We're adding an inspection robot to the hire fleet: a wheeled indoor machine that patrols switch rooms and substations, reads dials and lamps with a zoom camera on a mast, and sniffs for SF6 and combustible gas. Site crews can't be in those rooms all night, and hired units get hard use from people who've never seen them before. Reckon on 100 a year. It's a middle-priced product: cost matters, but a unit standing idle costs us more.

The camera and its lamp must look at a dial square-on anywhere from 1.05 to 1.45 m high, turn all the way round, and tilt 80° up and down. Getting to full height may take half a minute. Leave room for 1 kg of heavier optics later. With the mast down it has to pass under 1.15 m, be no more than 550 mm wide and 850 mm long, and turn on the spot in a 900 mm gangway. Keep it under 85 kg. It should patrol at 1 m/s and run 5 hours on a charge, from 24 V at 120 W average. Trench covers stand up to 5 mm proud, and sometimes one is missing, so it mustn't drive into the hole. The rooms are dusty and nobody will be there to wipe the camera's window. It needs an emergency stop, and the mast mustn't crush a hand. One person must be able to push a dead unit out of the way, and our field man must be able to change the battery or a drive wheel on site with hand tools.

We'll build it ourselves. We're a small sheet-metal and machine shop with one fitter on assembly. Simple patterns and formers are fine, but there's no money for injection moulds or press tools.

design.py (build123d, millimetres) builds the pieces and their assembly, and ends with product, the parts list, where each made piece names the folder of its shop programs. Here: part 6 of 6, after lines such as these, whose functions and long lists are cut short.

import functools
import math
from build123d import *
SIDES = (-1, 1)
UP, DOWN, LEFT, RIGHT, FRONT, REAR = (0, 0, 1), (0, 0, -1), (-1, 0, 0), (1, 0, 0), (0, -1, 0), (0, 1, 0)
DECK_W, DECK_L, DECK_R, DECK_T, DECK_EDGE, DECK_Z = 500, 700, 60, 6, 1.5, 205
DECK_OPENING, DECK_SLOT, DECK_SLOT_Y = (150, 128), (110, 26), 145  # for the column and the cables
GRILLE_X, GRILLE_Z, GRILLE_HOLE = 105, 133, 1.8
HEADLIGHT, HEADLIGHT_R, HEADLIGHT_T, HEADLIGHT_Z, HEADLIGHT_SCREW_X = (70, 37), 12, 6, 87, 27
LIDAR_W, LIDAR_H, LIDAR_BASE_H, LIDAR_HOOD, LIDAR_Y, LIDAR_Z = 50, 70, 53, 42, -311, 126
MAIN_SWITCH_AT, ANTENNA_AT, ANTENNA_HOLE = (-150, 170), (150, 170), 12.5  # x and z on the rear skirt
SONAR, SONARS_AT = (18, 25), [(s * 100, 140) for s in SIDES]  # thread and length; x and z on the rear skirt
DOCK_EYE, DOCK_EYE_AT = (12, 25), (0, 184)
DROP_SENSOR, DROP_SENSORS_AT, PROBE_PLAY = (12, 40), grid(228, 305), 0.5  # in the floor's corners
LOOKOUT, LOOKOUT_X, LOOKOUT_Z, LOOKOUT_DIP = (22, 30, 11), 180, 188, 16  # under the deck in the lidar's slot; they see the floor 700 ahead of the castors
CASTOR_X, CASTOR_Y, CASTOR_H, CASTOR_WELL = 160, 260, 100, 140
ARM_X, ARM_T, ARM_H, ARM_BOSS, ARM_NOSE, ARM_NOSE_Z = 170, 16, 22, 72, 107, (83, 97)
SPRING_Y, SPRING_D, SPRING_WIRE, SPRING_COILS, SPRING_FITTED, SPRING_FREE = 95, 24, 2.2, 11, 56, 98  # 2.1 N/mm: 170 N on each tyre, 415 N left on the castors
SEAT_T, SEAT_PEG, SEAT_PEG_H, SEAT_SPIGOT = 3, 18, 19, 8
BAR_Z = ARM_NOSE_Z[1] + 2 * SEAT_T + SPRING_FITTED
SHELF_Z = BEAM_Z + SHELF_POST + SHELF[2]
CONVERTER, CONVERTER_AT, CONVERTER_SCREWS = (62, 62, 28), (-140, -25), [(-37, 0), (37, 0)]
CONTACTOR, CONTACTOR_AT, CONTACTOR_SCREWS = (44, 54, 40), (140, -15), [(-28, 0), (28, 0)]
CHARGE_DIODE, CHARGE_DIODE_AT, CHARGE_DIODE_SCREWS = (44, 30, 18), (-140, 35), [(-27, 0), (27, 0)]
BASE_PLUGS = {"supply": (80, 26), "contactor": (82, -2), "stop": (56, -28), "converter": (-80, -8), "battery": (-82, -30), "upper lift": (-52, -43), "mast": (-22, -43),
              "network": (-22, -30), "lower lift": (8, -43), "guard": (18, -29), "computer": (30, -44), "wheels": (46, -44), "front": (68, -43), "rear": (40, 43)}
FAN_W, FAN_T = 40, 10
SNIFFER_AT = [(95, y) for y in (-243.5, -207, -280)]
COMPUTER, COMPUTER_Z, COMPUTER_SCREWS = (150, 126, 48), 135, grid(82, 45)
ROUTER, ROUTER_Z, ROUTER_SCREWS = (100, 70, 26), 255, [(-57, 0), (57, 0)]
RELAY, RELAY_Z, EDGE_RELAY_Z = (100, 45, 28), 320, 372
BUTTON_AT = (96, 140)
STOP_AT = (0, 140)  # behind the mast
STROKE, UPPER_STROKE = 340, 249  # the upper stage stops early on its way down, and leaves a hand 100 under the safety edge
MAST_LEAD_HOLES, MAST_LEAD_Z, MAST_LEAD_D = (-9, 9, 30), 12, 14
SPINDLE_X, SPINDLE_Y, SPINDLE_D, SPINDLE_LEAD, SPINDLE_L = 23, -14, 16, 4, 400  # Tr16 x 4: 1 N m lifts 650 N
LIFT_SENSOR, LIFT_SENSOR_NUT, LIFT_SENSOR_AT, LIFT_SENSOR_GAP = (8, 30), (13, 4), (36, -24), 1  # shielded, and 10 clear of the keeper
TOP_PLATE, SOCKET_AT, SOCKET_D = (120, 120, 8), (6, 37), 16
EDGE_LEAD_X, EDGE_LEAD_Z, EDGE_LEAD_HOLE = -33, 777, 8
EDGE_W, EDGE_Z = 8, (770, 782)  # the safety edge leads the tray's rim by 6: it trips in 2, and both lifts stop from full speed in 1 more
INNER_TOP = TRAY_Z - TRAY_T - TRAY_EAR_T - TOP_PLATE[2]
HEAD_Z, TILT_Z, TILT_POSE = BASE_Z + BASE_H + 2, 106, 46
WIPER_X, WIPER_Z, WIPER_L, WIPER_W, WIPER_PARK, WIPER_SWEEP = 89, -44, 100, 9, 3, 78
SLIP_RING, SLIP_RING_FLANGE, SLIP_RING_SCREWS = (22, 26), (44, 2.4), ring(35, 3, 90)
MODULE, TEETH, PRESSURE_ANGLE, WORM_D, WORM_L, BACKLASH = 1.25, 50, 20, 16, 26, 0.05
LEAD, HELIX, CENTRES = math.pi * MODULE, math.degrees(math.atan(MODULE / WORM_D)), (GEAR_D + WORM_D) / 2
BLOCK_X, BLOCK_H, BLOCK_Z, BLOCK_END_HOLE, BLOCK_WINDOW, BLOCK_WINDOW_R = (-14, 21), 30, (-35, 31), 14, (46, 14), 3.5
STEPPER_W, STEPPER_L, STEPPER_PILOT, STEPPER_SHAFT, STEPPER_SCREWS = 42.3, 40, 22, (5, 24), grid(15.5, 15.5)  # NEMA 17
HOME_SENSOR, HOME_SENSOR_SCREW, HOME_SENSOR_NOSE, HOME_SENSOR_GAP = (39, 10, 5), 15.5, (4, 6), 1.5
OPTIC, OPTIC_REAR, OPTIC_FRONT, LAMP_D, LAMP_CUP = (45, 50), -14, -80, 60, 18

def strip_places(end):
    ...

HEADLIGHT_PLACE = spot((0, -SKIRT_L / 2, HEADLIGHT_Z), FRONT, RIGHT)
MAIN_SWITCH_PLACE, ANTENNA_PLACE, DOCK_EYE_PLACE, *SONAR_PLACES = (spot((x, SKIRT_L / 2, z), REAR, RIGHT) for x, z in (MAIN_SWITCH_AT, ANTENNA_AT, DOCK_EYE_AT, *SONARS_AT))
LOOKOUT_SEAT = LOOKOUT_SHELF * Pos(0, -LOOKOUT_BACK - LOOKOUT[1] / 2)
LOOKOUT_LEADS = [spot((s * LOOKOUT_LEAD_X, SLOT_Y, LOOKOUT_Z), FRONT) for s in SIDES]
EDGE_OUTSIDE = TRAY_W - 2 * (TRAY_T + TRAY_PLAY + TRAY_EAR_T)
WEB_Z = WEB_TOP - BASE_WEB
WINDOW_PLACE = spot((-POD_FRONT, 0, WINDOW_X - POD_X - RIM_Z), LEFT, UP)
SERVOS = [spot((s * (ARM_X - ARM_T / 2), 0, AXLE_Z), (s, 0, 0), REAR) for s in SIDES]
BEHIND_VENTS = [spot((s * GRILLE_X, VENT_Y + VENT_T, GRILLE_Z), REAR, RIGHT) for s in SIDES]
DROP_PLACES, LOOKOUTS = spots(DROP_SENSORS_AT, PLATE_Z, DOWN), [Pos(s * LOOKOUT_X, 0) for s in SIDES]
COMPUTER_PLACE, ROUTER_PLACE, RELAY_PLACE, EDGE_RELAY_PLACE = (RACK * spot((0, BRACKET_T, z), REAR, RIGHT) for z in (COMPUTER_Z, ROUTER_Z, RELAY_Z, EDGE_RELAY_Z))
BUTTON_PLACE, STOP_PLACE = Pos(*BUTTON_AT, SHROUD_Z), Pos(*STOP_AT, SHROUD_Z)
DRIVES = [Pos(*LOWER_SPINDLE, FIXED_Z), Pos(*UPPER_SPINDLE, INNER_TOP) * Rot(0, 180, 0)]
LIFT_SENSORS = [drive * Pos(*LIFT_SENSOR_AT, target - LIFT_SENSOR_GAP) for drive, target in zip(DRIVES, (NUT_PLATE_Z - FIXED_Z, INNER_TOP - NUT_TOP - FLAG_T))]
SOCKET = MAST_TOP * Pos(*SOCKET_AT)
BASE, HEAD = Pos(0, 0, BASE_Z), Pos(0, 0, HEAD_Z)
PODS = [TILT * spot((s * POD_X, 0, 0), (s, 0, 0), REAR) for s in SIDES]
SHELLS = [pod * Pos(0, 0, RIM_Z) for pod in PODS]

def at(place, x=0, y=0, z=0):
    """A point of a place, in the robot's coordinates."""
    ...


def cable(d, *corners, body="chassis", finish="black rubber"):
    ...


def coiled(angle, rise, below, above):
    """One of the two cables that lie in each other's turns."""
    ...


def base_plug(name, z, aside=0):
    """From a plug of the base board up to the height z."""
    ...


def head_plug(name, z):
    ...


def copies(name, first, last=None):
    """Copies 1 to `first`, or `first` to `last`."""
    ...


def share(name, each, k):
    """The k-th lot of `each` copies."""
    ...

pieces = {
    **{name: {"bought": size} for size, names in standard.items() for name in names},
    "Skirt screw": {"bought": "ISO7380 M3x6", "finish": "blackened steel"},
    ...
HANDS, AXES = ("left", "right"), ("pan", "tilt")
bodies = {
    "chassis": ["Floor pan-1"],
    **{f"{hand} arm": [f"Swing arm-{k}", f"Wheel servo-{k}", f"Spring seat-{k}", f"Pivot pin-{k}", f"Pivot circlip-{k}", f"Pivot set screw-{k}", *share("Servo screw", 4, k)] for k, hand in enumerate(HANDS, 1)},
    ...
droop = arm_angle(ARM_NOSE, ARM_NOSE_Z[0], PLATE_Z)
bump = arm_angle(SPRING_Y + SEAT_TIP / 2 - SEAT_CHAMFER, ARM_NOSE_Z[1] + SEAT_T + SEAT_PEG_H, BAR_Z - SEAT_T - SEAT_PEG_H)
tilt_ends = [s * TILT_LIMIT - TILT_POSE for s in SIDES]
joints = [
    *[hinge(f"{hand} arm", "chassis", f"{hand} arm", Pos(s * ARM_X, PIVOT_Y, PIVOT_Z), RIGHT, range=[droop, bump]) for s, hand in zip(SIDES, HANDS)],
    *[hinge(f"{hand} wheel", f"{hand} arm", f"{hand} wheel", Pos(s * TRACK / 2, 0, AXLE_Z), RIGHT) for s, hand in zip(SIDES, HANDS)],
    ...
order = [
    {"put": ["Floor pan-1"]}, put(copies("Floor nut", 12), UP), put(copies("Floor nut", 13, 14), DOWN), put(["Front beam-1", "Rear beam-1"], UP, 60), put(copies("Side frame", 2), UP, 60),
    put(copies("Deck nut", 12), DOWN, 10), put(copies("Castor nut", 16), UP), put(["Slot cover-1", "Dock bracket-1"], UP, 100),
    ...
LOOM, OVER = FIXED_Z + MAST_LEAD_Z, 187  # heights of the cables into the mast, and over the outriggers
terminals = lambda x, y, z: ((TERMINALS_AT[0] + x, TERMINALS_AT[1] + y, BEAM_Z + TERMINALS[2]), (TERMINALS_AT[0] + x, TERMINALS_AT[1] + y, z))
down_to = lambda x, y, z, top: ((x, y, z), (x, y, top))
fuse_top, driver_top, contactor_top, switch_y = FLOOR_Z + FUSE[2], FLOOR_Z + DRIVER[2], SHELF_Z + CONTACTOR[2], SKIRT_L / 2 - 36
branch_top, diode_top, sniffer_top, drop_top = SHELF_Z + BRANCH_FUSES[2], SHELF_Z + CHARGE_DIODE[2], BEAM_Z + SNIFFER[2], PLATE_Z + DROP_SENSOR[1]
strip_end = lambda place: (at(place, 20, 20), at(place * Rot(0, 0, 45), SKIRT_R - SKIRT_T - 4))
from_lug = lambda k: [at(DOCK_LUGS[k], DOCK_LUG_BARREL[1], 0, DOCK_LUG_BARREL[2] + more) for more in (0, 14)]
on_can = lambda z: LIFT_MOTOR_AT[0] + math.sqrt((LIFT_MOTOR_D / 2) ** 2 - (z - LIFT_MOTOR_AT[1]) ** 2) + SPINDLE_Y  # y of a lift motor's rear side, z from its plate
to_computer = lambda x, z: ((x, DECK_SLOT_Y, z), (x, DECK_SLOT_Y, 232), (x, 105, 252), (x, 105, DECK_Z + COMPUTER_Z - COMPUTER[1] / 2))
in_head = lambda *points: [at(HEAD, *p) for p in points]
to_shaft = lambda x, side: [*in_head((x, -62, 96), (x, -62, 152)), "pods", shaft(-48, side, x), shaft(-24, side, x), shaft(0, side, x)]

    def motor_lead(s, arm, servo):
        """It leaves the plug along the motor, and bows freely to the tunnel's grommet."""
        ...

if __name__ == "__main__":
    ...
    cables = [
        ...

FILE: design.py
        cable(4, *base_plug("contactor", 150), (CONTACTOR_AT[0] - CONTACTOR[0] / 2, CASTOR_Y + BASE_PLUGS["contactor"][1], 150)),
        cable(4, *base_plug("wheels", 158), *down_to(40, 150, 158, driver_top)),
        *[motor_lead(s, f"{hand} arm", p) for s, hand, p in zip(SIDES, HANDS, SERVOS)],
        cable(6, *base_plug("lower lift", 152), (MAST_LEAD_HOLES[2], 120, LOOM), (MAST_LEAD_HOLES[2], on_can(MAST_LEAD_Z), LOOM)),
        coiled(60, 4.5, [*base_plug("mast", 156), (MAST_LEAD_HOLES[1], 120, LOOM)], [(8, 38, 761), at(SOCKET, z=-16)]),
        coiled(120, 0, [*base_plug("upper lift", 156), (MAST_LEAD_HOLES[0], 120, LOOM)], [(-8.2, 38.3, 771), (-24, on_can(INNER_TOP - 771), 771)]),
        cable(2.5, (EDGE_LEAD_X, EDGE_OUTSIDE / 2 - EDGE_W, EDGE_LEAD_Z), (EDGE_LEAD_X, on_can(INNER_TOP - EDGE_LEAD_Z), EDGE_LEAD_Z), body="mast top"),
        # The slip ring's lead is long enough to be plugged in with the head held above the mast
        cable(5, at(SOCKET, z=38), *[at(BASE, x, y, 27.5) for x, y in (SOCKET_AT, (-36, 22), (-36, -30), (0, -38), (0, 0))], at(BASE, z=WEB_Z - SLIP_RING_FLANGE[1]), body="mast top"),
        *[cable(2, at(sensor, z=-LIFT_SENSOR[1]), at(p, *LIFT_SENSOR_AT, 12), at(p, 52, LIFT_SENSOR_AT[1], 12), at(p, 52, -4.7, 12), body=on)
          for sensor, p, on in zip(LIFT_SENSORS, DRIVES, ("chassis", "mast top"))],
        cable(6, *base_plug("computer", 182), *to_computer(8, 182)),
        cable(5, (-30, 86, DECK_Z + COMPUTER_Z + COMPUTER[1] / 2), (-30, 86, DECK_Z + ROUTER_Z - ROUTER[1] / 2), finish="blue rubber"),
        cable(3, at(ROUTER_PLACE, 42, 0, ROUTER[2]), (42, DECK_SLOT_Y, DECK_Z + ROUTER_Z), (42, DECK_SLOT_Y, 186), (100, 230, 183), (112, 322, 183), (ANTENNA_AT[0], 322, ANTENNA_AT[1]), at(ANTENNA_PLACE, z=-14)),
        cable(5, *base_plug("stop", 180), (28, DECK_SLOT_Y, 180), (28, DECK_SLOT_Y, DECK_Z + RELAY_Z), at(RELAY_PLACE, 28, 0, RELAY[2])),
        cable(5, *base_plug("guard", 189.5), (18, DECK_SLOT_Y, 189.5), (18, DECK_SLOT_Y, DECK_Z + EDGE_RELAY_Z), at(EDGE_RELAY_PLACE, 18, 0, RELAY[2])),
        cable(3, at(BUTTON_PLACE, -5, 0, -30), (BUTTON_AT[0] - 5, BUTTON_AT[1], DECK_Z + RELAY_Z), (42, BUTTON_AT[1], DECK_Z + RELAY_Z), at(RELAY_PLACE, 42, 0, RELAY[2])),
        cable(5, at(STOP_PLACE, z=-40), (*STOP_AT, DECK_Z + RELAY_Z), at(RELAY_PLACE, z=RELAY[2])),
        cable(3, at(BUTTON_PLACE, z=-30), (*BUTTON_AT, 340), (BUTTON_AT[0], 100, 340), (COMPUTER[0] / 2, 100, 340)),
        cable(5, (0, LIDAR_Y + LIDAR_W / 2, 148), (0, -205, 148), (-158, -205, 160), (-158, -95, OVER), (-148, 10, OVER), (-110, 84, OVER), (-38, DECK_SLOT_Y, 183), (-38, DECK_SLOT_Y, DECK_Z + ROUTER_Z),
              at(ROUTER_PLACE, -38, 0, ROUTER[2]), finish="blue rubber"),
        cable(6, *base_plug("front", 180), (186, 200, 180), (186, 115, OVER), (186, -95, OVER), (186, -227, 168), *terminals(12, 8, 168)[::-1]),
        cable(3, *terminals(15, 2, 148), (50, -191, 148), (104, -191, 148), *down_to(104, SNIFFER_AT[1][1] - 8, 148, sniffer_top)),
        *[cable(3, *down_to(x, y - 4, 150, sniffer_top)[::-1], *down_to(x, y - 32, 150, sniffer_top)) for x, y in (SNIFFER_AT[1], SNIFFER_AT[0])],
        cable(3, *terminals(-14, -8, 143), (-GRILLE_X, -290, 143), (-GRILLE_X, -300, GRILLE_Z), at(BEHIND_VENTS[0], z=18)),
        cable(2, *terminals(15, -4, 153), (52, -191, 153), (118, -191, 153), (118, -300, 150), (GRILLE_X, -316, GRILLE_Z), at(BEHIND_VENTS[1], z=FAN_T)),
        cable(2, *terminals(0, -8, 138), (0, -268, 138), (0, -268, 114), (0, -339, 114), (0, -339, HEADLIGHT_Z), at(HEADLIGHT_PLACE)),
        *[cable(3, *terminals(s * 6, 1, 163), (s * 165, -240, 163), (s * 175, -262, 140), *strip_end(p)) for s, p in zip(SIDES, strip_places(-1))],
        *[cable(3, *terminals(s * 9, -4, 174), (s * 205, -236, 174), (s * 218, -262, 130), *down_to(x, y, 116, drop_top)) for s, (x, y) in zip(SIDES, DROP_SENSORS_AT[::2])],
        *[cable(2.5, at(p * LOOKOUT_SEAT, -s * LOOKOUT[0] / 2, 0, LOOKOUT[2] / 2), at(lead, z=23), at(lead, z=-34), *terminals(s * 5, 9, LOOKOUT_Z)[::-1])
          for s, p, lead in zip(SIDES, LOOKOUTS, LOOKOUT_LEADS)],
        *[cable(3, *base_plug("rear", 156, 2), (s * 70, 321, 156), (s * 176, 321, 150), *strip_end(p)) for s, p in zip(SIDES, strip_places(1))],
        *[cable(3, *base_plug("rear", 160, -2), (s * 70, 279, 160), (s * 104, 279, 156), (s * 215, 279, 156), *down_to(x, y, 140, drop_top)) for s, (x, y) in zip(SIDES, DROP_SENSORS_AT[1::2])],
        *[cable(3, *base_plug("rear", 146), (0.8 * x, 303, 146), (x, 310, z), at(p, z=-SONAR[1])) for (x, z), p in zip(SONARS_AT, SONAR_PLACES)],
        cable(3, *base_plug("rear", DOCK_EYE_AT[1]), (0, 303, DOCK_EYE_AT[1]), at(DOCK_EYE_PLACE, z=-DOCK_EYE[1])),
        cable(2, *base_plug("rear", 174), *down_to(-124, 303, 174, diode_top)),
        cable(4, *from_lug(0), (-98, 318, 128), (-104, 298, 128), (CHARGE_DIODE_AT[0] + CHARGE_DIODE[0] / 2, 298, 128), finish="red rubber"),
        cable(4, *down_to(-143, 288, 166, diode_top)[::-1], (-143, switch_y, 166), finish="red rubber"),
        cable(4, *from_lug(1), (-8, 290, 175), (-40, 200, 175), *down_to(-50, 172, 160, driver_top)),
        cable(4, *down_to(-120, 222, 187, SHELF_Z + CONVERTER[2])[::-1], *to_computer(-46, 187)),
        cable(4, (30, 86, DECK_Z + COMPUTER_Z + COMPUTER[1] / 2), (30, 86, DECK_Z + ROUTER_Z - ROUTER[1] / 2)),
        cable(4, *to_computer(-14, OVER)[::-1], (-96, 84, OVER), (-138, 10, OVER), (-150, -95, OVER), (-150, -198, 170), (-12, -198, 170), *terminals(-12, 8, 170)[::-1]),
        cable(3, *terminals(-7, -8, 146), (-9, LIDAR_Y + LIDAR_W / 2, 146)),
        cable(5, *base_plug("network", 184), (-26, DECK_SLOT_Y, 184), (-26, DECK_SLOT_Y, DECK_Z + ROUTER_Z), at(ROUTER_PLACE, -26, 0, ROUTER[2]), finish="blue rubber"),
        *[cable(2, *head_plug(name, 76), at(HEAD, x, 0, 76), at(BASE, x, 0, WEB_Z + SLIP_RING[1] + 5), body="head") for name, x in (("mast", -2.2), ("video", 0), ("bus", 2.2))],
        cable(3, *head_plug("pan", 76), at(HEAD, -22, CENTRES, 76), at(HEAD, BLOCK_Z[1] - STEPPER_L, CENTRES, 76), body="head"),
        # The leads from the upper housing have loops, so that they can be plugged in while it is held clear
        cable(3, *head_plug("tilt", 84), *in_head((-6, -22, 84), (16, -22, 84), (16, -50, 84), (16, -50, TILT_Z + BLOCK_Z[1] - STEPPER_L)), body="head"),
        cable(2, *head_plug("homes", 84), *in_head((-27, -26, 84), (-12, -26, 84), (-12, -54, 84), (-29, -52, 92), (-29, -52, TILT_Z - HOME_SENSOR[1] / 2)), body="head"),
        cable(2, *head_plug("homes", 68), at(HEAD, -28, 10, 68), at(HEAD, -28, 32, 57), at(HEAD, -HOME_SENSOR[1] / 2, 32, 57), body="head"),
        cable(4, *head_plug("camera", 80), *to_shaft(41, -3), at(PODS[1], 0, -3, 34), at(PODS[1], OPTIC_REAR, -3, 34), body="head"),
        cable(2.5, *head_plug("wiper", 74), *to_shaft(35, 0.5), at(PODS[1], 0, 0.5, 26), at(PODS[1], 0, -33, 45), at(PODS[1], -56, -33, 45), at(PODS[1], -68.5, -41, 45), body="head"),
        cable(3, *head_plug("lamp", 78), *to_shaft(47, 3.5), at(PODS[0], 0, -3.5, 34), at(PODS[0], OPTIC_REAR, -3.5, 34), body="head")]

    product = {
        "name": "Indoor power inspection robot with a lifting pan-tilt head",
        "yearly": 100,
        "pieces": pieces,
        "bodies": bodies,
        "joins": [
            *[["Floor pan-1", name, "weld"] for name in ("Front beam-1", "Rear beam-1", "Side frame-1", "Side frame-2", "Tunnel-1", "Battery stop-1")],  # MIG stitches
            *[[f"Outrigger-{k}", host, "weld"] for k in range(1, 5) for host in ("Tunnel-1", "Floor pan-1", f"Side frame-{(k + 1) // 2}")],
            ["Battery stop-1", "Tunnel-1", "weld"], ["Dock bracket-1", "Rear beam-1", "weld"], ["Slot cover-1", "Front beam-1", "weld"],
            ["Front skirt-1", "Ledge-1", "weld"], ["Shroud half-1", "Shroud back-1", "weld"], *[[name, "Shroud cap-1", "weld"] for name in ("Shroud half-1", "Shroud back-1")],  # TIG stitches, filled and dressed
            *[["Ledge-1", name, "weld"] for name in copies("Look-ahead bracket", 2)], *[["Edge rail-1", name, "weld"] for name in copies("Tray ear", 2)],
            *[["Tunnel-1", name, "weld"] for name in copies("Weld nut", 4)], *[[f"Side frame-{k}", name, "weld"] for k in (1, 2) for name in share("Deck nut", 6, k)],
            *[["Front beam-1" if k % 2 else "Rear beam-1", name, "weld"] for k in range(1, 5) for name in share("Castor nut", 4, k)],
            *[[name, host, "press"] for host, names in (
                ("Floor pan-1", copies("Floor nut", 14)), ("Rack-1", copies("Rack nut", 10)), ("Front skirt-1", copies("Skirt nut", 2)), ("Shroud back-1", copies("Door nut", 2)),
                ("Tray ear-1", copies("Ear nut", 2)), ("Tray ear-2", copies("Ear nut", 3, 4)), ("Clevis-1", copies("Pivot bush", 2)), ("Clevis-2", copies("Pivot bush", 3, 4)),
                ("Fixed tube-1", copies("Slider", 2)), ("Middle tube-1", copies("Slider", 3, 6) + copies("Stop pad", 2)), ("Inner tube-1", copies("Slider", 7, 8) + copies("Stop pad", 3, 4)),
                ("Lower housing-1", ["Pan block dowel-1"]), ("Upper housing-1", ["Tilt block dowel-1"]), ("Pod plate-1", ["Stop pin-1"]), ("Pod plate-2", ["Stop pin-2"])) for name in names],
            *[[f"Spring seat-{k}", host, "press"] for k, host in enumerate(("Swing arm-1", "Swing arm-2", "Spring bar-1", "Spring bar-1"), 1)],
            *[[f"Marker strip-{k}", "Front skirt-1" if k < 3 else "Rear skirt-1", "glue"] for k in range(1, 5)],
            ["Fixed collar-1", "Fixed tube-1", "glue"], ["Middle collar-1", "Middle tube-1", "glue"], *[[f"Foam ring-{k}", f"Damper plate-{k}", "glue"] for k in (1, 2)],
            ["Coil sleeve-1", "Nut plate-1", "glue"], ["Safety edge-1", "Edge rail-1", "glue"], ["Floor strip-1", "Floor pan-1", "glue"], ["Foot trim-1", "Foot-1", "glue"],
            *[[f"Battery pad-{k}", "Battery strap-1", "glue"] for k in (1, 2)],
            *[[f"{name}-{k}", f"{host}-{k}", "glue"] for name, host in (("Vent seal", "Vent bracket"), ("Pod gasket", "Pod plate")) for k in (1, 2)],
            *[[f"{name} circlip-{k}", f"{host}-{k}", "snap"] for name, host in (("Pivot", "Pivot pin"), ("Spindle", "Spindle")) for k in (1, 2)],
            *[[f"Worm inner ring-{k}", f"Worm-{(k + 1) // 2}", "press"] for k in range(1, 5)],
            *[[f"Home magnet-{k}", f"Worm wheel-{k}", "glue"] for k in (1, 2)],
            ["Pan seal-1", "Seal holder-1", "press"], *[[f"Tilt seal-{k}", f"Bearing cap-{k}", "press"] for k in (1, 2)],
            ["Lamp window-1", "Lamp shell-1", "glue"], ["Camera window-1", "Camera shell-1", "glue"]],
        "joints": joints,
        "stops": [
            *[{"joint": f"{hand} arm", "at": droop, "between": [f"Swing arm-{k}", f"Droop plate-{k}"]} for k, hand in enumerate(HANDS, 1)],
            *[{"joint": f"{hand} arm", "at": bump, "between": [f"Spring seat-{k}", f"Spring seat-{k + 2}"]} for k, hand in enumerate(HANDS, 1)],
            {"joint": "lower lift", "at": 0, "between": ["Nut plate-1", "Keeper-1"]}, {"joint": "lower lift", "at": STROKE, "between": ["Stop pad-2", "Slider-2"]},
            {"joint": "upper lift", "at": 0, "between": ["Inner tube-1", "Nut plate-1"]}, {"joint": "upper lift", "at": UPPER_STROKE, "between": ["Stop pad-4", "Slider-6"]},
            *[{"joint": "tilt", "at": end, "between": ["Stop pin-1", "Upper housing-1"]} for end in tilt_ends]],
        "couples": [
            *[{"follows": f"{stage} spindle", "drive": f"{stage} lift", "ratio": -360 / SPINDLE_LEAD, "between": [f"Spindle-{k}", f"Lift nut-{k}"], "unit": True} for k, stage in enumerate(("lower", "upper"), 1)],
            # The pan wheel stands still on its shaft, and the worm walks round it with the head.
            *[{"follows": f"{axis} worm", "drive": axis, "ratio": ratio, "between": [f"Worm-{k}", f"Worm wheel-{k}"]} for k, (axis, ratio) in enumerate(zip(AXES, (-TEETH, -TEETH)), 1)],
            *[{"follows": f"{axis} rotor", "drive": f"{axis} worm", "between": [f"Motor pulley-{k}", f"Worm pulley-{k}"], "belt": f"Belt-{k}"} for k, axis in enumerate(AXES, 1)]],
        "springs": [{"copy": f"Wheel spring-{k}", "from": [f"{hand} arm", [s * ARM_X, SPRING_Y, ARM_NOSE_Z[1] + SEAT_T]], "to": ["chassis", [s * ARM_X, SPRING_Y, BAR_Z - SEAT_T]]}
                    for k, (s, hand) in enumerate(zip(SIDES, HANDS), 1)],
        "rolls": {"along": FRONT, "wheels": [*[[f"{hand} wheel", f"Tyre-{k}"] for k, hand in enumerate(HANDS, 1)], *[[f"castor wheel {k}", f"Castor wheel-{k}"] for k in range(1, 5)]]},
        "drives": [
            # The controller keeps to 0.5 m/s2, except that it brakes as hard as the tyres grip when a sensor loses the floor. It keeps to 1 m/s, and to 0.3 m/s in reverse, in tight turns, with the mast raised, or unless both look-ahead sensors see the floor.
            # It also keeps to 0.3 m/s over the first 700 after switching on or a tight turn, and to 0.1 m/s either way until the castors have swung round.
            *[{"joint": f"{hand} wheel", "by": [f"Wheel servo-{k}", f"Wheel shaft-{k}"], "rated": 8, "peak": 20, "speed": 900, "brake": True} for k, hand in enumerate(HANDS, 1)],
            # The safety edge stays 100 above the shroud's cap: over the last 100 down the lifts creep; the edge relay stops them, and the controller sends them up again.
            # Each counts its stroke from its home switch, and is cut off when it slows at its current limit. The lower needs 196 N of weight and 100 N of friction, 0.46 N m.
            *[{"joint": f"{stage} lift", "by": [f"Lift motor-{k}", f"Lift motor hub-{k}"], "rated": 500, "peak": 750, "speed": 20} for k, stage in enumerate(("lower", "upper"), 1)],
            # Pan and tilt count their steps from the middle between the two edges of their home switch; the pods are level there.
            *[{"joint": axis, "by": [f"Stepper-{k}", f"Stepper shaft-{k}"], "rated": 4.5, "peak": 7, "speed": speed} for k, (axis, speed) in enumerate(zip(AXES, (60, 40)), 1)],
            {"joint": "wiper", "by": ["Wiper motor-1", "Wiper shaft-1"], "rated": 0.15, "peak": 0.3, "speed": 180}],
        "tools": [{"on": "Camera-1", "at": at(SHELLS[1] * WINDOW_PLACE), "payload_kg": 1}],
        "cables": cables,
        "order": order,
        "show": [{"move": {"roll": 400, "tilt": -TILT_POSE}, "seconds": 1.5}, {"move": {"upper lift": UPPER_STROKE, "lower lift": 95}, "seconds": 1.5}, {"light": True, "seconds": 0.3},
                 {"move": {"pan": 60, "tilt": -20, "lower lift": STROKE}, "seconds": 1.2}, {"move": {"pan": -45, "tilt": -75}, "seconds": 1.2},
                 {"move": {"pan": 0, "tilt": -TILT_POSE, "wiper": WIPER_SWEEP}, "seconds": 0.8}, {"move": {"wiper": 0}, "seconds": 0.5},
                 {"move": {"upper lift": 0, "lower lift": 0, "tilt": 0}, "seconds": 1.5}],
        "spec": {"size": [DECK_W, None, None], "grams": 77000, "volts": 24, "watts": 120, "run_hours": 5,
                 "work": [{"drive": f"{stage} lift", "by": "motor", "out": f"{stage} lift", "travel": stroke, "newtons": 200, "rated": 500} for stage, stroke in (("lower", STROKE), ("upper", UPPER_STROKE))]}}
